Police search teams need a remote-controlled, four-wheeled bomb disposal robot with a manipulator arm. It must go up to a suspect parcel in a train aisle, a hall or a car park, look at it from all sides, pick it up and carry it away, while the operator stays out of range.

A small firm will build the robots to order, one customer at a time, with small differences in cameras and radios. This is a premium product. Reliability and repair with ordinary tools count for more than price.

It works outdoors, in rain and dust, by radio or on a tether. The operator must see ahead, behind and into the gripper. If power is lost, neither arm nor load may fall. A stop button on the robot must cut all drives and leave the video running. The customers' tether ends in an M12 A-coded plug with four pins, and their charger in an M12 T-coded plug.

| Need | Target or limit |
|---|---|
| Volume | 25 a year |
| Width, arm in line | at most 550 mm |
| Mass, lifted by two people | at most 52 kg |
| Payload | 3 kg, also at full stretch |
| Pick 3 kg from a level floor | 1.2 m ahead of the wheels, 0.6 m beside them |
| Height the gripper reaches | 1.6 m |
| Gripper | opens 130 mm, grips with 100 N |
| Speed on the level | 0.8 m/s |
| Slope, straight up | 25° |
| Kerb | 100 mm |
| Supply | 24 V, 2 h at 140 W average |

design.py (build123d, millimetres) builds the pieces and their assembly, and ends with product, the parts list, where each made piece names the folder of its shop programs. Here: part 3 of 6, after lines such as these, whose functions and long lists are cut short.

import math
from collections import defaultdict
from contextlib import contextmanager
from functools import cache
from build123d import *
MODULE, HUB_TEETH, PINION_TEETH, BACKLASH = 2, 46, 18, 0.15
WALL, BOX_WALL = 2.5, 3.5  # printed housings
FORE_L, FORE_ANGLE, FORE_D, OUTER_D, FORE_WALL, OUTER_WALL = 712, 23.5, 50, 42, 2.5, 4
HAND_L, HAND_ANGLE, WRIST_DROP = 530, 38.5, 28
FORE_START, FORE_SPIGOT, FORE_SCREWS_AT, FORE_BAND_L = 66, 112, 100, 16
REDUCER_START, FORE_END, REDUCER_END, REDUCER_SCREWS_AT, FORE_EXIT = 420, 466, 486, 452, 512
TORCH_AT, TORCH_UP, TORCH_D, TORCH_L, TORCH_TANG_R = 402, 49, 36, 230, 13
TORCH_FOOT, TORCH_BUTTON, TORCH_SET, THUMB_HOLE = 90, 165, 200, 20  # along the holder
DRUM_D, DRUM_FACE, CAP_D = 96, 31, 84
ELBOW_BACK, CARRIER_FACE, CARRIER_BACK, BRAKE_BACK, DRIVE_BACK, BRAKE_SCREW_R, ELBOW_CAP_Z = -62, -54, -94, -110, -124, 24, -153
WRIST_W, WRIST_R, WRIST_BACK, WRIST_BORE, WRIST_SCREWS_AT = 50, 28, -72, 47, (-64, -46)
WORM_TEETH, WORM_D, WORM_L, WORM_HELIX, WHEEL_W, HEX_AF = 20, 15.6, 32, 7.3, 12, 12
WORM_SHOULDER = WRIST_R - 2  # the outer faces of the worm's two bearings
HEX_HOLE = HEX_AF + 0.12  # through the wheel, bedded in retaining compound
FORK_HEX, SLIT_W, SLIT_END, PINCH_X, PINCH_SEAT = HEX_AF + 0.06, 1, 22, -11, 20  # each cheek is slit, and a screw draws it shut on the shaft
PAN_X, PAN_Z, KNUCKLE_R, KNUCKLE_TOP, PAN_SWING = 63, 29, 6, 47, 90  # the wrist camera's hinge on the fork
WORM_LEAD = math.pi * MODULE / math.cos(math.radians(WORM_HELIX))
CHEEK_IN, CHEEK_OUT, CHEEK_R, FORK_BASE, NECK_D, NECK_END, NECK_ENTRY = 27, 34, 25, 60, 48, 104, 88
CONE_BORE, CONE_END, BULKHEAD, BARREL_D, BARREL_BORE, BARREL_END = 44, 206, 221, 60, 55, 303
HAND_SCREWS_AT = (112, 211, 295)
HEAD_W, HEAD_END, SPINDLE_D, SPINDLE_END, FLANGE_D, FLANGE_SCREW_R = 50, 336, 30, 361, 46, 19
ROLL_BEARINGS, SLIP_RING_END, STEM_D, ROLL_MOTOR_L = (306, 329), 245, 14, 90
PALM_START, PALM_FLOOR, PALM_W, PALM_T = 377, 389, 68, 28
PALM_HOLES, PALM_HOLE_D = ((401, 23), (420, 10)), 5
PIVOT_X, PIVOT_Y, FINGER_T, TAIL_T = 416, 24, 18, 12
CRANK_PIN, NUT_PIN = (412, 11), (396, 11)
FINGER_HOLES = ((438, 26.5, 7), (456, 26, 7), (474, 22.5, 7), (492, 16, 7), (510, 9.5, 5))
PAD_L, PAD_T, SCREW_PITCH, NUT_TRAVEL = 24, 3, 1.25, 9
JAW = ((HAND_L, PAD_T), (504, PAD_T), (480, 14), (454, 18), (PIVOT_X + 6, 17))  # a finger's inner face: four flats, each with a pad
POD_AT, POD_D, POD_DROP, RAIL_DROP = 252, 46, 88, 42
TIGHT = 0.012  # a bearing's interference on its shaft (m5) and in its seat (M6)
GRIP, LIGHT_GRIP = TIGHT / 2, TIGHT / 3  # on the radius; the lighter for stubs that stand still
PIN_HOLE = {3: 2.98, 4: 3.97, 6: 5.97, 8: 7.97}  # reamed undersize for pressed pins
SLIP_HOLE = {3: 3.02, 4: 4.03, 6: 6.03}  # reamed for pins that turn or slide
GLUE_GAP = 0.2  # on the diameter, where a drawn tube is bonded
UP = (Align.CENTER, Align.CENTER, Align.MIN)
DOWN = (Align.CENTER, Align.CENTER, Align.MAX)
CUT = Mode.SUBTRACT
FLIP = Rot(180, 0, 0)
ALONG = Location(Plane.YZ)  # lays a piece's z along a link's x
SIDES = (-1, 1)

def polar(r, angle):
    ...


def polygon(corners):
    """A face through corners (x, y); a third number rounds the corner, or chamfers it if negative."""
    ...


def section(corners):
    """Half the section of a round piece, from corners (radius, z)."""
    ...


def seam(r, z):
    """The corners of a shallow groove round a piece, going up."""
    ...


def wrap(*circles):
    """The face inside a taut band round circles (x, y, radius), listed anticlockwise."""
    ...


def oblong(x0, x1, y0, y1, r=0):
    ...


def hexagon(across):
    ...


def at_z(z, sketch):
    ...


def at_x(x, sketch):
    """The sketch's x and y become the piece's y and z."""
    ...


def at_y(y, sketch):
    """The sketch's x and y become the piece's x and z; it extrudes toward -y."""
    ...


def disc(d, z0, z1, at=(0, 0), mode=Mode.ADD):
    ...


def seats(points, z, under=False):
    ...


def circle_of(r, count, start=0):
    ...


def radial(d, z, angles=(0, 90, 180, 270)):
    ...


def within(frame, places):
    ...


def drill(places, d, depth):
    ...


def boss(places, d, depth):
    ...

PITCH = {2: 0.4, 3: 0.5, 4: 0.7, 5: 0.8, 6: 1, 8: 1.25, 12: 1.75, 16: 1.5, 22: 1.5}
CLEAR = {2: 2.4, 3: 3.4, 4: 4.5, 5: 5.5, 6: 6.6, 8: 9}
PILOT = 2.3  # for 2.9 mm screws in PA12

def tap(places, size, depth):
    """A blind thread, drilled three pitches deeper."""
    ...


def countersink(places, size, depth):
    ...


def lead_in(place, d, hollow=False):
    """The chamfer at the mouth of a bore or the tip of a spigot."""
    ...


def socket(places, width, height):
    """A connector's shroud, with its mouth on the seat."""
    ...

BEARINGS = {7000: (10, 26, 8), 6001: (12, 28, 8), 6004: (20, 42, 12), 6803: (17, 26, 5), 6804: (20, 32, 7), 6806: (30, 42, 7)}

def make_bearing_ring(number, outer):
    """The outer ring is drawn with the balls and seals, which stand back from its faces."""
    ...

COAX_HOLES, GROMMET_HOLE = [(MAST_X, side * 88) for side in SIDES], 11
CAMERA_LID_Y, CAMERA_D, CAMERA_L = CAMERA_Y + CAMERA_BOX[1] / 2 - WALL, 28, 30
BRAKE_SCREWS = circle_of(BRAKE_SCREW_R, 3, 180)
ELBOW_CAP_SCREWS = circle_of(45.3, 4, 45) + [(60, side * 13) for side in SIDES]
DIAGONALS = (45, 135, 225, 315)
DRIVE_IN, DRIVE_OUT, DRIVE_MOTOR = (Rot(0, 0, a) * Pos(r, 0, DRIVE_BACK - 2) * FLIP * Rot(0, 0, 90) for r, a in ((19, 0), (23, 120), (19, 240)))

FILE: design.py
@cache
def make_servo_drive():
    """A ring-shaped drive that reads both encoder rings in its bore."""
    with BuildPart() as drive:
        disc(60, DRIVE_BACK, BRAKE_BACK - 2)
        boss(seats(BRAKE_SCREWS, BRAKE_BACK), 6, 2)
        disc(25, DRIVE_BACK, BRAKE_BACK, mode=CUT)
        drill(seats(BRAKE_SCREWS, BRAKE_BACK), CLEAR[3], 14)
        for seat, width in ((DRIVE_IN, 7.1), (DRIVE_OUT, 7.1), (DRIVE_MOTOR, 10.1)):
            socket([seat], width, 7.1)
    return drive.part


@cache
def make_elbow_cap():
    r = CAP_D / 2
    with BuildPart() as cap:
        revolve(section([(0, ELBOW_BACK), (DRUM_D / 2 + 0.5, ELBOW_BACK), (DRUM_D / 2 + 0.5, ELBOW_BACK - 3), (r, ELBOW_BACK - 3), (r, ELBOW_CAP_Z, 3), (0, ELBOW_CAP_Z)]), Axis.Z)
        extrude(Rot(0, 0, LUG_ANGLE) * at_z(ELBOW_BACK, polygon([(30, -14), (76, -14, 9), (76, 22, 12), (30, 26)])), -24)  # guard lug
        extrude(at_z(ELBOW_BACK, oblong(30, 66, -17, 17, 4)), -3)  # the sealed flange runs on round the hood
        for inset, mode in ((0, Mode.ADD), (2, CUT)):
            hood = [(30, ELBOW_BACK), (66 - 2 * inset, ELBOW_BACK), (66 - 2 * inset, ELBOW_BACK - 8 + inset, 3), (38, ELBOW_BACK - 24 + inset), (30, ELBOW_BACK - 24 + inset)]
            extrude(at_y(0, polygon(hood)), 9 - inset, both=True, mode=mode)
        disc(CAP_D - 4, ELBOW_CAP_Z + 2, ELBOW_BACK, mode=CUT)
        drill(seats(ELBOW_CAP_SCREWS, ELBOW_BACK), CLEAR[3], 3)
        drill(seats(ELBOW_CAP_SCREWS, ELBOW_BACK - 3), 6.2, 22)
    return cap.part


LUG_ANGLE = -150


# ======================================================================== forearm and wrist
@cache
def make_forearm_tube():
    with BuildPart() as tube:
        disc(FORE_D, FORE_START, FORE_END)
        disc(FORE_D - 2 * FORE_WALL, FORE_START, FORE_END, mode=CUT)
        drill(radial(FORE_D, FORE_SCREWS_AT, DIAGONALS) + radial(FORE_D, REDUCER_SCREWS_AT, DIAGONALS), 4.3, 4)
    return tube.part


@cache
def make_reducing_bush():
    r, s = (OUTER_D + GLUE_GAP) / 2, (FORE_D - GLUE_GAP) / 2 - FORE_WALL
    with BuildPart() as bush:
        revolve(section([(r, REDUCER_START), (s, REDUCER_START, -0.4), (s, FORE_END), (26.5, FORE_END), (26.5, REDUCER_END, -1.5), (r, REDUCER_END, -0.5)]), Axis.Z)
        drill(radial(2 * s, REDUCER_SCREWS_AT, DIAGONALS), 4.3, 4)
    return bush.part


WRIST_MOTOR_FACE, WRIST_MOTOR_L, SMALL_MOTOR_SCREWS = -WRIST_R - 5, 110, circle_of(13, 4, 45)


@cache
def make_outer_tube():
    with BuildPart() as tube:
        disc(OUTER_D, REDUCER_START, FORE_L + WRIST_MOTOR_FACE)
        disc(OUTER_D - 2 * OUTER_WALL, REDUCER_START, FORE_L, mode=CUT)
        drill(radial(OUTER_D, REDUCER_SCREWS_AT, DIAGONALS) + [p for x in WRIST_SCREWS_AT for p in radial(OUTER_D, FORE_L + x, (90, 270))], 4, 6)
        drill(radial(OUTER_D, FORE_EXIT, [270]), GROMMET_HOLE, 7)
    return tube.part


@cache
def make_torch_bracket():
    with BuildPart() as bracket:
        boss([ALONG * Pos(0, 0, 32)], FORE_D + 7, 58)
        extrude(polygon([(-26, 10), (32, 10), (32, TORCH_UP + 20, 4), (-16, TORCH_UP + 18, 10)]), 17, both=True)
        extrude(oblong(-30, 36, TORCH_UP - TORCH_TANG_R, 80), 7, both=True, mode=CUT)  # the tang lies on its floor at both ends of the swing
        disc(2 * TORCH_TANG_R + 10, -7, 7, (0, TORCH_UP), CUT)
        drill([ALONG * Pos(0, 0, 32)], FORE_D + 0.2, 58)
        disc(CLEAR[6], -17, 17, (0, TORCH_UP), CUT)
    return bracket.part


@cache
def make_torch_holder():
    """It swings from its stowed place over the top to the hand, and the bolt through the bracket's cheeks clamps it at any angle."""
    r = TORCH_D / 2
    with BuildPart() as holder:
        revolve(section([(0, -12), (TORCH_TANG_R, -12, -2), (TORCH_TANG_R, 66), (r, 70), *seam(r, TORCH_L - 12), (r, TORCH_L, -1), (12.5, TORCH_L, -0.5), (12.5, TORCH_FOOT), (0, TORCH_FOOT)]), Axis.Z)
        for side in SIDES:
            extrude(at_z(-12, oblong(-15, 15, side * 7, side * 15)), 51, mode=CUT)
        drill(radial(14, 0, [90]), CLEAR[6], 14)
        drill(radial(TORCH_D, TORCH_SET, [270]), 4, 7)
        drill(radial(TORCH_D, TORCH_BUTTON, [270]), THUMB_HOLE, 12)
    return holder.part


@cache
def make_torch_rest():
    """A saddle on the forearm tube, under the mouth of the stowed holder."""
    with BuildPart() as rest:
        extrude(oblong(FORE_D / 2 - 2, TORCH_UP - TORCH_D / 2 + 3, -8, 8), 5, both=True)
        disc(FORE_D, -5, 5, mode=CUT)
        disc(TORCH_D + 0.2, -5, 5, (TORCH_UP, 0), CUT)
    return rest.part


@cache
def make_torch():
    with BuildPart() as torch:
        revolve(section([(0, 0), (12.4, 0, -1), (12.4, 142), (10, 142), (4, 136), (0, 136)]), Axis.Z)
        drill(radial(24.8, TORCH_BUTTON - TORCH_FOOT, [270]), 13, 3)
        boss(radial(22.6, TORCH_BUTTON - TORCH_FOOT, [270]), 10, 2)  # side switch
    return torch.part


WORM_AXIS = Pos(0, WRIST_DROP) * ALONG
WORM_CAP_SCREWS = [polar(17, a) for a in (65, 115, 245, 295)]
WRIST_SCREWS = [(x, WRIST_DROP) for x in WRIST_SCREWS_AT]
DISC_MID, DISC_SCREW_ANGLES = (WRIST_MOTOR_FACE - WRIST_R) / 2, (90, 270)
WORM_SLIDE_D = BEARINGS[7000][1] + 0.01  # the front bearing slides in it, up to the cap


@cache
def make_wrist_housing():
    low, high = WRIST_DROP - WRIST_W / 2, WRIST_DROP + WRIST_W / 2
    with BuildPart() as housing:
        with BuildSketch() as side_view:
            Circle(WRIST_R)
            add(polygon([(WRIST_BACK, low), (0, low), (0, 0), (WRIST_R, 0), (WRIST_R, high - 4), (-24, high), (WRIST_BACK, high)]))
            fillet([v for v in side_view.vertices() if abs(v.Y - low) < 0.01 and -30 < v.X < -20], 9)
        extrude(amount=WRIST_W / 2, both=True)
        disc(WRIST_BORE, -WRIST_W / 2, WRIST_W / 2, mode=CUT)
        for d, floor in ((WORM_SLIDE_D, 8 - WORM_SHOULDER), (26 - TIGHT, -WORM_SHOULDER), (22, -WRIST_R)):  # two 7000 seats, and the shoulder that takes the thrust
            drill([WORM_AXIS * Pos(0, 0, WRIST_R)], d, WRIST_R - floor)
        drill([WORM_AXIS * Pos(0, 0, -WRIST_R)], OUTER_D + 0.1, -WRIST_R - WRIST_BACK)
        tap(within(WORM_AXIS, seats(WORM_CAP_SCREWS, WRIST_R)), 3, 6)
        drill(seats(WRIST_SCREWS, WRIST_W / 2), 4.3, WRIST_W)
        countersink(within(WORM_AXIS, radial(WRIST_W, DISC_MID, DISC_SCREW_ANGLES)), 3, 5)
    return housing.part


@cache
def make_motor_disc():
    with BuildPart() as plate:
        disc(OUTER_D, WRIST_MOTOR_FACE, -WRIST_R)
        disc(16, WRIST_MOTOR_FACE, -WRIST_R, mode=CUT)
        countersink(seats(SMALL_MOTOR_SCREWS, -WRIST_R), 3, 5)
        tap(radial(OUTER_D, DISC_MID, DISC_SCREW_ANGLES), 3, 7)
    return plate.part


def bus_sockets(length):
    """In and out, on the back of a gear motor."""
    return seats([(0, -7), (0, 7)], -length - 1, True)


@cache
def make_gearmotor(d, length, pilot, shaft_d, screws, screw_d):
    """Its face lies on z = 0."""
    with BuildPart() as motor:
        disc(d, -0.45 * length, 0)
        disc(d - 1, -length, 0)
        disc(pilot, 0, 2)
        disc(shaft_d + 0.1, -12, 2, mode=CUT)
        drill(seats(screws, 0), screw_d, 6)
        socket(*((bus_sockets(length), 7.1, 7.1) if d > 30 else (seats([(0, 0)], -length - 1, True), 6.4, 4.4)))
    return motor.part


@cache
def make_tang_shaft(d, start, end):
    with BuildPart() as shaft:
        disc(d, -12, end)
        for side in SIDES:
            extrude(at_z(start, oblong(-d, d, side * (TANG / 2 - 0.02), side * d)), end - start, mode=CUT)
    return shaft.part

TANG, WORM_GAP = 4, WORM_LEAD / 2 + 0.2  # the gap's width on the pitch line
WORM_ROOT, WORM_TIP = WORM_D / 2 - 1.25 * MODULE, WORM_D / 2 + MODULE


def worm_gap(r):
    return WORM_GAP + 2 * (r - WORM_D / 2) * math.tan(math.radians(20))


@cache
def make_worm():
    with BuildPart() as groove:
        with BuildLine():
            Helix(WORM_LEAD, WORM_LEAD, WORM_D / 2)
        with BuildSketch(Plane.XZ):
            add(polygon([(r, side * worm_gap(r) / 2) for r, side in ((WORM_ROOT, -1), (WORM_TIP + 0.5, -1), (WORM_TIP + 0.5, 1), (WORM_ROOT, 1))]))
        sweep(is_frenet=True)
    with BuildPart() as worm:
        r = 5 + GRIP
        revolve(section([(0, -WRIST_R), (r, -WRIST_R, -0.4), (r, -WORM_L / 2), (WORM_TIP, -WORM_L / 2), (WORM_TIP, WORM_L / 2), (r, WORM_L / 2), (r, WORM_SHOULDER, -0.4), (0, WORM_SHOULDER)]), Axis.Z)
        for k in range(-4, 4):
            add(Pos(0, 0, (k + 0.25) * WORM_LEAD) * Rot(0, 0, 90) * groove.part, mode=CUT)
        extrude(at_z(-WRIST_R, oblong(-6, 6, -TANG / 2, TANG / 2)), 6, mode=CUT)  # for the motor's tang
    return worm.part


WHEEL_BACKLASH, WHEEL_R, THROAT_R = 0.2, 22.2, WORM_TIP + 0.25 * MODULE


def worm_flank(z, side, shares):
    """Radius and angle of one side of a wheel's gap, from root (0) to tip (1): what the worm's thread, with its play, sweeps at this height."""
    pitch, reach = WORM_LEAD * WORM_TEETH / 2 / math.pi, math.sqrt(THROAT_R ** 2 - z * z)

    def half_thread(r):
        return (WORM_LEAD - worm_gap(r)) / 2 + WHEEL_BACKLASH / 2

    def angle(r):
        passes = [(way * math.sqrt(max(r * r - v * v, 0)), u, v) for u, v in thread if v <= r + 1e-9 for way in SIDES]
        return side * math.degrees(max(side * (math.atan2(x, v) - (x - u) / pitch) for x, u, v in passes))

    thread = [(WORM_LEAD * math.atan2(z, y) / 2 / math.pi + side * half_thread(math.hypot(y, z)), WRIST_DROP - y) for y in (reach - 0.05 * k for k in range(100))]
    return [(r, angle(r)) for r in (WRIST_DROP - reach + (WHEEL_R - WRIST_DROP + reach) * share for share in shares)]


def throated_teeth(z):
    """The wheel's outline at a height. Its teeth wrap round the worm, and so bear along a line."""
    step = 360 / WORM_TEETH
    rising, falling = ([polar(r, a - side * step / 2) for r, a in worm_flank(z, side, (0, 0.04, 0.14, 0.3, 0.5, 0.75, 1)[::side])] for side in (1, -1))
    with BuildLine() as tooth:
        Spline(*rising)
        RadiusArc(rising[-1], falling[0], -WHEEL_R)
        Spline(*falling)
        Line(falling[-1], Vector(rising[0]).rotate(Axis.Z, step))
    return Face(Wire([edge.rotate(Axis.Z, k * step) for k in range(WORM_TEETH) for edge in tooth.edges()]))


@cache
def make_worm_wheel():
    """In one piece with its two journals."""
    r = 10 + GRIP
    with BuildPart() as wheel:
        loft([at_z(z, throated_teeth(z)) for z in (k * WHEEL_W / 4 for k in range(-2, 3))])
        revolve(section([(0, -CHEEK_IN + 0.05), (r, -CHEEK_IN + 0.05, -0.4), (r, -12), (11.8, -12), (11.8, 12), (r, 12), (r, CHEEK_IN - 0.05, -0.4), (0, CHEEK_IN - 0.05)]), Axis.Z)
        extrude(hexagon(HEX_HOLE), CHEEK_IN, both=True, mode=CUT)
    return wheel.part


@cache
def make_bearing_carrier():
    r, face = WRIST_BORE / 2 - 0.02, WRIST_W / 2
    with BuildPart() as carrier:
        revolve(section([(16 - GRIP, 12, -0.3), (r, 12, -0.5), (r, face), (26, face), (26, face + 1.5), (10.3, face + 1.5), (10.3, 21), (14.5, 21), (14.5, 19), (16 - GRIP, 19)]), Axis.Z)  # 6804 seat
    return carrier.part


@cache
def make_worm_cap():
    with BuildPart() as cap:
        revolve(section([(0, WRIST_R), (10.5, WRIST_R), (10.5, WORM_SHOULDER), (12.95, WORM_SHOULDER, -0.3), (12.95, WRIST_R), (21, WRIST_R), (21, WRIST_R + 3), (0, WRIST_R + 3)]), Axis.Z)
        countersink(seats(WORM_CAP_SCREWS, WRIST_R + 3), 3, 3)
    return cap.part


WRIST_SHAFT_SEATS = [Pos(0, 0, CHEEK_OUT), FLIP * Pos(0, 0, CHEEK_OUT)]


@cache
def make_wrist_shaft():
    with BuildPart() as shaft:
        extrude(hexagon(HEX_AF), CHEEK_OUT, both=True)
        tap(WRIST_SHAFT_SEATS, 5, 10)
    return shaft.part


BRACKET_IN, BRACKET_OUT = CHEEK_OUT + 2, CHEEK_OUT + 5
WRIST_CAMERA_AT = (13, 57)
WRIST_CAMERA = Pos(*WRIST_CAMERA_AT, BRACKET_OUT)
WRIST_CAMERA_BOX, LENS_AT = (86, 56, 46), (20, 2)
WRIST_CAMERA_SCREWS = [(x * (WRIST_CAMERA_BOX[0] / 2 - 5), y * (WRIST_CAMERA_BOX[1] / 2 - 5)) for x in SIDES for y in SIDES]
LEDS = [(x, y) for x in (-31, -21, -11) for y in (-13, 0, 13)]
CAMERA_LEAD_SEAT = Pos(WRIST_CAMERA_BOX[0] / 2, 10, 12) * Rot(0, 90, 0)
PAN_SEAT = Pos(PAN_X, KNUCKLE_TOP, PAN_Z) * Rot(-90, 0, 0)


@cache
def make_wrist_camera_housing():
    length, width, height = WRIST_CAMERA_BOX
    with BuildPart() as box:
        extrude(oblong(-length / 2, length / 2, -width / 2, width / 2, 3), height)
        disc(CAMERA_D + 10, height, height + 2, LENS_AT)
        extrude(oblong(WALL - length / 2, length / 2 - WALL, WALL - width / 2, width / 2 - WALL), height - WALL, mode=CUT)
        boss(seats(WRIST_CAMERA_SCREWS, height - 1), 7, height - 1)
        drill(seats(WRIST_CAMERA_SCREWS, 0, True), PILOT, 10)
        disc(CAMERA_D + 0.3, height - WALL, height + 2, LENS_AT, CUT)
        drill(seats(LEDS, height), 7, WALL)
        drill([CAMERA_LEAD_SEAT], 6, WALL)
    return box.part


@cache
def make_wrist_camera():
    face = WRIST_CAMERA_BOX[2] - WALL
    with BuildPart() as camera:
        extrude(at_z(face, oblong(-37, 38, -18, 18, 2)), -4)
        extrude(at_z(face, oblong(4, 36, -14, 18, 2)), -36)
        disc(CAMERA_D, face, face + 3, LENS_AT)
        boss(seats(LEDS, face + 2), 6, 2)
    return camera.part


@cache
def make_camera_bracket():
    """The wrist camera's back and hinge knuckle. Folded, it lies along the fork; swung out, the camera looks at the fingers. A flat of the knuckle stops each end."""
    (x, y), (length, width, _) = WRIST_CAMERA_AT, WRIST_CAMERA_BOX
    x0, x1, y0, y1, heel, toe = x - length / 2, x + length / 2, y - width / 2, y + width / 2, PAN_X - KNUCKLE_R, PAN_X + KNUCKLE_R
    with BuildPart() as bracket:
        extrude(at_z(BRACKET_IN, polygon([(x0, y0, 3), (heel, y0, 3.2), (heel, CHEEK_R), (toe, CHEEK_R), (toe, KNUCKLE_TOP), (x1, KNUCKLE_TOP, 8), (x1, y1, 3), (x0, y1, 3)])), BRACKET_OUT - BRACKET_IN)
        extrude(at_y(KNUCKLE_TOP, polygon([(heel, PAN_Z - KNUCKLE_R), (toe, PAN_Z - KNUCKLE_R, KNUCKLE_R), (toe, BRACKET_IN), (heel, BRACKET_IN)])), KNUCKLE_TOP - CHEEK_R)
        extrude(at_z(BRACKET_IN, polygon([(0, KNUCKLE_TOP - 6, 2), (heel, KNUCKLE_TOP - 6, 3.2), (heel, y0), (PAN_X, y0), (PAN_X, KNUCKLE_TOP), (0, KNUCKLE_TOP, 2)])), -6)  # rib
        drill([PAN_SEAT], 5.2, KNUCKLE_TOP - CHEEK_R)
        drill(within(WRIST_CAMERA, seats(WRIST_CAMERA_SCREWS, 0)), 3.2, 3)
        with Locations(*within(WRIST_CAMERA, seats(WRIST_CAMERA_SCREWS, -3, True))):
            Cone(1.5, 3.1, 1.6, align=DOWN, mode=CUT)
    return bracket.part


GUIDE_SEAT = Pos(sum(WRIST_SCREWS_AT) / 2, WRIST_DROP, -WRIST_W / 2) * Rot(0, 0, -25) * FLIP


@cache
def make_cable_guide():
    """It holds the wires clear of the fork, and aims them at the wrist axis."""
    with BuildPart() as guide:
        extrude(at_z(-WRIST_W / 2, wrap(*((*p, 7) for p in WRIST_SCREWS))), -4)
        with Locations(GUIDE_SEAT):
            Box(6, 9, 15.5, align=UP)
            with Locations((0, 0, 11.5)):
                Box(3.2, 9, 2, align=UP, mode=CUT)
        drill(seats(WRIST_SCREWS, -WRIST_W / 2), CLEAR[4], 4)
    return guide.part


# ======================================================================== hand and gripper
PINCH_SEATS = [Pos(PINCH_X, PINCH_SEAT, side * (CHEEK_IN + CHEEK_OUT) / 2) * Rot(-90, 0, 0) for side in SIDES]


@cache
def make_wrist_fork():
    with BuildPart() as fork:
        disc(2 * CHEEK_R, -CHEEK_OUT, CHEEK_OUT)
        extrude(oblong(0, FORK_BASE, -CHEEK_R, CHEEK_R), CHEEK_OUT, both=True)
        extrude(at_y(0, oblong(-2 * CHEEK_R, FORK_BASE, -CHEEK_IN, CHEEK_IN, 6.5)), CHEEK_R, both=True, mode=CUT)
        extrude(at_x(FORK_BASE, polygon([(-CHEEK_R, -CHEEK_OUT), (CHEEK_R, -CHEEK_OUT), (41, -8, 6), (41, 8, 6), (CHEEK_R, CHEEK_OUT), (-CHEEK_R, CHEEK_OUT)])), 8)
        extrude(at_x(FORK_BASE + 8, wrap((0, 0, NECK_D / 2), (30, 0, 9))), NECK_END - FORK_BASE - 8)  # neck with its rib
        extrude(polygon([(FORK_BASE + 8, 41), (NECK_END, 27), (NECK_END, 41)]), CHEEK_OUT, both=True, mode=CUT)
        boss([ALONG * Pos(0, 0, NECK_END + 16)], CONE_BORE - 0.1, 16)
        lead_in(ALONG * Pos(0, 0, NECK_END + 16), CONE_BORE - 0.1)
        drill([ALONG * Pos(0, 0, NECK_END + 16)], 36, NECK_END + 16 - FORK_BASE - 5)
        drill(within(ALONG, radial(CONE_BORE, HAND_SCREWS_AT[0], DIAGONALS)), 4, 6)
        drill(within(ALONG, radial(NECK_D, NECK_ENTRY, [270])), GROMMET_HOLE, 9)
        extrude(hexagon(FORK_HEX), CHEEK_OUT, both=True, mode=CUT)
        extrude(oblong(-CHEEK_R - 1, SLIT_END, -SLIT_W / 2, SLIT_W / 2), CHEEK_OUT, both=True, mode=CUT)
        extrude(oblong(-CHEEK_R, PINCH_X + 4.5, PINCH_SEAT, CHEEK_R), CHEEK_OUT, both=True, mode=CUT)
        drill(PINCH_SEATS, 4.3, PINCH_SEAT)
        tap(PINCH_SEATS, 4, PINCH_SEAT + 11.5)
        extrude(at_z(PAN_Z - KNUCKLE_R - 0.1, oblong(FORK_BASE, FORK_BASE + 8, CHEEK_R, KNUCKLE_TOP)), CHEEK_OUT, mode=CUT)  # the step on which the camera's knuckle turns and stops
        drill([PAN_SEAT], 5.2, KNUCKLE_TOP + CHEEK_R)
    return fork.part


FUSE_SEAT = radial(31, 145, [300])[0]
ROTOR_COLLAR, ROTOR_SET, ROTOR_SET_ANGLES = SLIP_RING_END - 6, SLIP_RING_END - 3, (90, 270)  # two set screws in the rotor's collar, on flats of the stem
ROTOR_SEATS = radial(26, ROTOR_SET, ROTOR_SET_ANGLES)
SLIP_RING_PINS, SLIP_RING_WIRES = circle_of(18.5, 2), polar(18.8, 270)


@cache
def make_hand_cone():
    """It holds the roll motor behind its bulkhead, and before it two pins that keep the slip ring's stator from turning."""
    s = BARREL_BORE / 2 - 0.03
    with BuildPart() as cone:
        revolve(section([(CONE_BORE / 2, NECK_END, -0.5), (25, NECK_END, -0.5), (25, NECK_END + 14), (BARREL_D / 2, CONE_END - 15), (BARREL_D / 2, CONE_END), (s, CONE_END), (s, BULKHEAD, -0.5),
                         (8, BULKHEAD), (8, BULKHEAD - 5), (CONE_BORE / 2, BULKHEAD - 5)]), Axis.Z)
        countersink(seats(SMALL_MOTOR_SCREWS, BULKHEAD), 3, 5)
        drill(seats(SLIP_RING_PINS, BULKHEAD), PIN_HOLE[3], 5)
        drill(seats([SLIP_RING_WIRES], BULKHEAD), 5.5, 5)
        drill(radial(50, HAND_SCREWS_AT[0], DIAGONALS), 4.3, 4)
        drill(radial(2 * s, HAND_SCREWS_AT[1], BARREL_SCREW_ANGLES), 4, 7)
    return cone.part


BARREL_SCREW_ANGLES = (60, 300, 180)  # the last also holds the camera rail


@cache
def make_hand_barrel():
    with BuildPart() as barrel:
        disc(BARREL_D, CONE_END, BARREL_END)
        disc(BARREL_BORE, CONE_END, BARREL_END, mode=CUT)
        drill([p for z in HAND_SCREWS_AT[1:] for p in radial(BARREL_D, z, BARREL_SCREW_ANGLES)], 4.3, 4)
    return barrel.part


@cache
def make_roll_head():
    s, (a, b) = 21 - GRIP, ROLL_BEARINGS
    with BuildPart() as head:
        disc(BARREL_BORE - 0.06, BARREL_END - 15, BARREL_END)
        disc(BARREL_D, BARREL_END, a)
        extrude(at_z(a, oblong(-HEAD_W / 2, HEAD_W / 2, -HEAD_W / 2, HEAD_W / 2, 14)), HEAD_END - a)
        revolve(section([(0, BARREL_END - 15), (22.5, BARREL_END - 15), (22.5, a), (s, a), (s, a + 7), (19.5, a + 7), (19.5, b), (s, b), (s, HEAD_END - 0.4), (s + 0.4, HEAD_END), (0, HEAD_END)]), Axis.Z, mode=CUT)  # two 6806 seats
        drill(radial(BARREL_BORE, HAND_SCREWS_AT[2], BARREL_SCREW_ANGLES), 4, 7)
    return head.part


FLANGE_SCREWS = [polar(FLANGE_SCREW_R, a) for a in (70, 110, 250, 290)]
GRIP_MOTOR_SCREWS, GRIP_MOTOR_L = circle_of(8.5, 3, 60), 88
STEM_START, CAN_START, SPINDLE_SLIP_D = BULKHEAD + 4, SLIP_RING_END + 3, SPINDLE_D - 0.02  # g6 behind the circlip


@cache
def make_roll_spindle():
    """It is tight only from the lead-in at the circlip on: the bearings slide over the rest."""
    r, can, a = SPINDLE_D / 2 + GRIP, SPINDLE_SLIP_D / 2, ROLL_BEARINGS[0]
    with BuildPart() as spindle:
        revolve(section([(0, STEM_START), (STEM_D / 2, STEM_START, -0.5), (STEM_D / 2, CAN_START), (can, CAN_START, -1), (can, a - 1.6), (14.3, a - 1.6), (14.3, a), (can, a), (r, a + 0.5), (r, HEAD_END), (16.5, HEAD_END), (16.5, HEAD_END + 2),
                         (FLANGE_D / 2, HEAD_END + 2, -1), (FLANGE_D / 2, SPINDLE_END, -0.5), (11.5, SPINDLE_END, -0.5), (11.5, CAN_START + 8), (0, CAN_START + 8)]), Axis.Z)  # DIN 471 groove
        extrude(at_z(STEM_START, oblong(-6.1, 6.1, -TANG / 2, TANG / 2, 1.6)), 9, mode=CUT)  # for the motor's tang
        for angle in ROTOR_SET_ANGLES:
            extrude(Rot(0, 0, angle) * at_z(STEM_START, oblong(STEM_D / 2 - 0.5, STEM_D, -5, 5)), SLIP_RING_END - STEM_START, mode=CUT)
        drill([Pos(9.4, 0, CAN_START) * FLIP], 3.8, 9)
        tap(seats(FLANGE_SCREWS, SPINDLE_END), 3, 8)
    return spindle.part


@cache
def make_slip_ring_stator():
    """It rides on the rotor in its own bearings."""
    start = BULKHEAD + 0.5
    with BuildPart() as stator:
        disc(30, start, ROTOR_COLLAR - 0.1)
        extrude(at_z(start, wrap(*((*p, 4) for p in SLIP_RING_PINS))), 3)
        extrude(at_z(BULKHEAD + 4, oblong(-4, 4, -22, -12)), 13)  # brush block
        disc(24.1, start, SLIP_RING_END, mode=CUT)
        drill(seats(SLIP_RING_PINS, start + 3), CLEAR[3], 3)
    return stator.part


@cache
def make_slip_ring_rotor():
    with BuildPart() as rotor:
        disc(24, STEM_START, ROTOR_COLLAR)
        disc(26, ROTOR_COLLAR, SLIP_RING_END)
        disc(STEM_D + 0.05, STEM_START, SLIP_RING_END, mode=CUT)
        drill(ROTOR_SEATS, 3, 7)
    return rotor.part


@cache
def make_grip_fuse():
    with BuildPart() as fuse:
        Box(10, 8, 3, align=UP)
    return fuse.part


# The lead screw's flange lies between two thrust bearings, and a tang that floats endwise drives it: no thrust reaches the gearhead.
NEEDLE_BORE, NEEDLE_D, NEEDLE_WASHER_T, NEEDLE_CAGE_T, SCREW_END_PLAY = 17, 30, 2.75, 3, 0.1  # AXK 1730 between an LS and an AS washer
THRUST_BORE, THRUST_D, THRUST_SHOULDER_D = 8, 21, 18  # AXK 0821 between such washers takes the grip
NUT_L, NUT_BOSS_W, NUT_BOSS_T = 12, 12, 17  # a boss between the links carries the nut's arms past its thread
SCREW_START, SCREW_FLANGE, THREAD_START, THREAD_END = SPINDLE_END + 7, PALM_START - 3.5, PALM_FLOOR - 1, PIVOT_X - 3
NEEDLE_SEAT = SCREW_FLANGE - NEEDLE_CAGE_T - SCREW_END_PLAY - NEEDLE_WASHER_T
SCREW_POCKET = SCREW_START + 7


@cache
def make_gripper_mount():
    r, floor = NEEDLE_D / 2 + 0.1, SPINDLE_END + 4
    with BuildPart() as cup:
        revolve(section([(6, SPINDLE_END), (FLANGE_D / 2, SPINDLE_END, -0.5), (FLANGE_D / 2, PALM_START, -0.5), (r, PALM_START, -0.3), (r, NEEDLE_SEAT), (11, NEEDLE_SEAT), (11, floor), (6, floor)]), Axis.Z)
        drill(seats(FLANGE_SCREWS, PALM_START), CLEAR[3], 16)
        drill(seats(GRIP_MOTOR_SCREWS, floor), CLEAR[2], 4)
    return cup.part


@cache
def make_lead_screw():
    r, s, shoulder = NEEDLE_BORE / 2 - 0.03, NEEDLE_D / 2 - 0.5, THRUST_SHOULDER_D / 2
    with BuildPart() as screw:
        revolve(section([(0, SCREW_START), (r, SCREW_START, -0.4), (r, SCREW_FLANGE), (s, SCREW_FLANGE), (s, PALM_START - 0.5), (shoulder, PALM_START - 0.5), (shoulder, PALM_START),
                         (4, PALM_START), (4, THREAD_END, -0.8), (0, THREAD_END)]), Axis.Z)
        extrude(at_z(SCREW_START, oblong(-4.1, 4.1, -TANG / 2, TANG / 2, 1.6)), SCREW_POCKET - SCREW_START, mode=CUT)  # for the motor's tang
    return screw.part


@cache
def make_lead_nut():
    x, y = NUT_PIN
    back, front = x - NUT_L / 2, x + NUT_L / 2
    with BuildPart() as nut:
        extrude(oblong(back, front, -y - 3.5, y + 3.5, 2), TAIL_T / 2, both=True)
        extrude(oblong(back, front, -NUT_BOSS_W / 2, NUT_BOSS_W / 2), NUT_BOSS_T / 2, both=True)
        drill([ALONG * Pos(0, 0, front)], 8, NUT_L)
        drill(seats([(x, y), (x, -y)], TAIL_T / 2), PIN_HOLE[4], TAIL_T)
    return nut.part


@cache
def make_palm():
    with BuildPart() as palm:
        extrude(polygon([(PALM_START, -FLANGE_D / 2 - 2), (PALM_FLOOR + 8, -PALM_W / 2, 10), (PIVOT_X + 10, -PALM_W / 2, 9), (PIVOT_X + 10, PALM_W / 2, 9), (PALM_FLOOR + 8, PALM_W / 2, 10), (PALM_START, FLANGE_D / 2 + 2)]), FLANGE_D / 2, both=True)
        extrude(at_x(PALM_START, polygon([(-PALM_W / 2, -PALM_T / 2), (-12, -FLANGE_D / 2), (12, -FLANGE_D / 2), (PALM_W / 2, -PALM_T / 2), (PALM_W / 2, PALM_T / 2), (12, FLANGE_D / 2), (-12, FLANGE_D / 2), (-PALM_W / 2, PALM_T / 2)])), 60, mode=Mode.INTERSECT)
        for z0, z1 in ((-FLANGE_D, -PALM_T / 2), (-FINGER_T / 2 - 0.2, FINGER_T / 2 + 0.2), (PALM_T / 2, FLANGE_D)):
            extrude(at_x(PALM_FLOOR, oblong(-PALM_W, PALM_W, z0, z1)), 50, mode=CUT)
        back = ALONG * Pos(0, 0, PALM_START) * FLIP
        drill([back], THRUST_D + 0.2, NEEDLE_WASHER_T + NEEDLE_CAGE_T)  # thrust bearing
        drill([back], 8.1, PALM_FLOOR - PALM_START)
        drill(within(ALONG, seats(FLANGE_SCREWS, PALM_FLOOR)), CLEAR[3], PALM_FLOOR - PALM_START)
        drill(seats([(PIVOT_X, PIVOT_Y), (PIVOT_X, -PIVOT_Y)], PALM_T / 2), PIN_HOLE[6], PALM_T)
        drill(seats([(PIVOT_X - 6, 0)], PALM_T / 2), 9, PALM_T)  # to grease the screw
        drill(seats([(x, side * y) for x, y in PALM_HOLES for side in SIDES], PALM_T / 2), PALM_HOLE_D, PALM_T)
    return palm.part


@cache
def make_finger():
    x, y = CRANK_PIN
    with BuildPart() as finger:
        extrude(polygon([(PIVOT_X - 8, PIVOT_Y + 8, 7), (456, 36, 80), (494, 27, 80), (HAND_L, 9, 2), *JAW[:2], *((*p, 5) for p in JAW[2:]),
                         (x + 3, y - 5, 4), (x - 5, y - 4, 4)]), FINGER_T / 2, both=True)
        for side in SIDES:
            extrude(at_z(side * TAIL_T / 2, polygon([(PIVOT_X - 20, 0), (PIVOT_X + 20, 0), (PIVOT_X + 20, 8), (PIVOT_X - 20, 27)])), side * 4, mode=CUT)  # room for the links
        for u, v, d in ((PIVOT_X, PIVOT_Y, SLIP_HOLE[6]), (x, y, PIN_HOLE[4]), *FINGER_HOLES):
            disc(d, -FINGER_T / 2, FINGER_T / 2, (u, v), CUT)
    return finger.part


@cache
def make_finger_pad():
    with BuildPart() as pad:
        extrude(oblong(-PAD_L / 2, PAD_L / 2, -FINGER_T / 2, FINGER_T / 2, 1), PAD_T)
    return pad.part


LINK_T = 2.5


@cache
def make_finger_link():
    length = CRANK_PIN[0] - NUT_PIN[0]
    with BuildPart() as link:
        extrude(wrap((0, 0, 4.5), (length, 0, 4.5)), LINK_T)
        drill(seats([(0, 0), (length, 0)], LINK_T), SLIP_HOLE[4], LINK_T)
    return link.part


RAIL_RIBS = (171, 206)
POD_SEATS = [Pos(POD_AT + dx, 6 - RAIL_DROP) * Rot(-90, 0, 0) for dx in (-12, 12)]
POD_EYE = Pos(POD_AT + POD_D / 2 - 3, 21 - POD_DROP) * ALONG
RAIL_SEATS = [ALONG * p for z in HAND_SCREWS_AT[1:] for p in radial(2 * (RAIL_DROP - 4), z, BARREL_SCREW_ANGLES[2:])]


@cache
def make_camera_rail():
    with BuildPart() as rail:
        extrude(polygon([(148, -25), (166, -RAIL_DROP, 6), (324, -RAIL_DROP, 4), (328, -25.5)]), 12, both=True)
        for x in RAIL_RIBS:
            extrude(oblong(x, x + 20, 2 - RAIL_DROP, 9 - RAIL_DROP, 2), 14, both=True)
        for side in SIDES:
            extrude(at_z(side * 12, oblong(RAIL_RIBS[-1] + 30, 320, 8 - RAIL_DROP, 11 - RAIL_DROP, 1)), -side, mode=CUT)  # groove
        drill([ALONG * Pos(0, 0, HEAD_END)], BARREL_D, HEAD_END)
        drill(RAIL_SEATS, CLEAR[4], 12)
        drill([p * FLIP for p in RAIL_SEATS], 8, 5)
        drill(POD_SEATS, CLEAR[3], 6)
        drill([p * FLIP for p in POD_SEATS], 6.5, 12)
    return rail.part


@cache
def make_camera_pod():
    with BuildPart() as pod:
        revolve(polygon([(POD_AT, -RAIL_DROP), (POD_AT + POD_D / 2, -RAIL_DROP, 2), (POD_AT + POD_D / 2, -POD_DROP, 6), (POD_AT, -POD_DROP)]), Axis((POD_AT, 0, 0), (0, 1, 0)))
        drill([POD_EYE], CAMERA_D + 0.2, POD_D)
        drill([POD_EYE * FLIP], CAMERA_D + 4, 5)
        drill(POD_SEATS, PILOT, 14)
    return pod.part


# ======================================================================== list of pieces
SHAPES, PIECES = {}, {}
AL, AL_SHEET, AL_HARD, STAINLESS, ALLOY = "aluminium 6061-T6", "aluminium 5052-H32", "aluminium 7075-T6", "stainless steel 303", "alloy steel 42CrMo4"
WHITE, GREY, BLUE_GREY, BLACK, BRIGHT = "#e9e9ec paint", "#aeb4bf paint", "#8593b8 paint", "#17181a paint", "aluminium"
ZINC_FLAKE = "zinc flake steel"  # ISO 10683, for bright screws of class 12.9


def made(name, shape, material, finish):
    SHAPES[name] = shape
    PIECES[name] = {"folder": name.lower().replace(" ", "_"), "material": material, "finish": finish}


def bought(name, shape, sold_as, material=None, finish=None, grams=None, **words):
    SHAPES[name] = shape
    PIECES[name] = {key: value for key, value in {"bought": sold_as, "material": material, "finish": finish, "grams": grams, **words}.items() if value}


def threads(places, size, depth, male=False, pitch=None):
    return [{"male": male, "d": size, "pitch": pitch or PITCH[size], "from": list(p.position), "to": list((p * Pos(0, 0, -depth)).position)} for p in places]


def bought_bearing(name, number):
    """Radial bearings have both rings pressed, and each ring is a piece of its own"""
    special = {6806: ("thin section bearing 30 x 42 x 7, radial, sealed", (13, 13)),
               7000: ("angular contact ball bearing 7000 AC, 10 x 26 x 8, 25 degrees, axial limit 2.4 kN", (5, 14))}
    special |= {exposed: ("deep groove ball bearing {}-2RS, {} x {} x {}, sealed".format(exposed, *BEARINGS[exposed]), (None, None)) for exposed in (6001, 6004, 6804)}
    sold_as, grams = special.get(number, (f"BEARING {number}", None))
    for ring, outer in (("inner", False), ("outer", True)):
        bought(f"{name} {ring} ring", make_bearing_ring(number, outer), sold_as, *(("bearing steel", "steel", grams[outer]) if grams else ()))


def seat_tolerances():
    """No bearing seat may lose more than half its interference; the rest of its band lies on the tight side."""
    bands = {10: 0.012, 17: 0.013, 20: 0.013, 26: 0.015, 30: 0.015, 32: 0.016, 42: 0.017, 50: 0.018}
    shafts = {"Front axle": (20, 125, 170), "Rear axle": (20, 125, 170), "Output hub": (50, -8), "Input shaft": (17, -52), "Rotor shaft": (17, -50, -90), "Worm": (10, -20, 24), "Worm wheel": (20, -15, 15), "Roll spindle": (30, 321)}
    bores = {"Flipper hub": (42, 125, 170), "Drive plate": (26, -50, -58), "End shield": (26, -52), "Motor carrier": (26, -90), "Wrist housing": (26, -22), "Bearing carrier": (32, 15), "Roll head": (42, 309, 332)}
    return {name: {"features": [{"at": list(((WORM_AXIS if name == "Wrist housing" else Pos()) * Pos(0, 0, z)).position), "d": d + side * TIGHT,
                                 "size": sorted([-side * TIGHT / 2, side * (bands[d] - TIGHT / 2)])} for z in zs]}
            for pieces, side in ((shafts, 1), (bores, -1)) for name, (d, *zs) in pieces.items()}
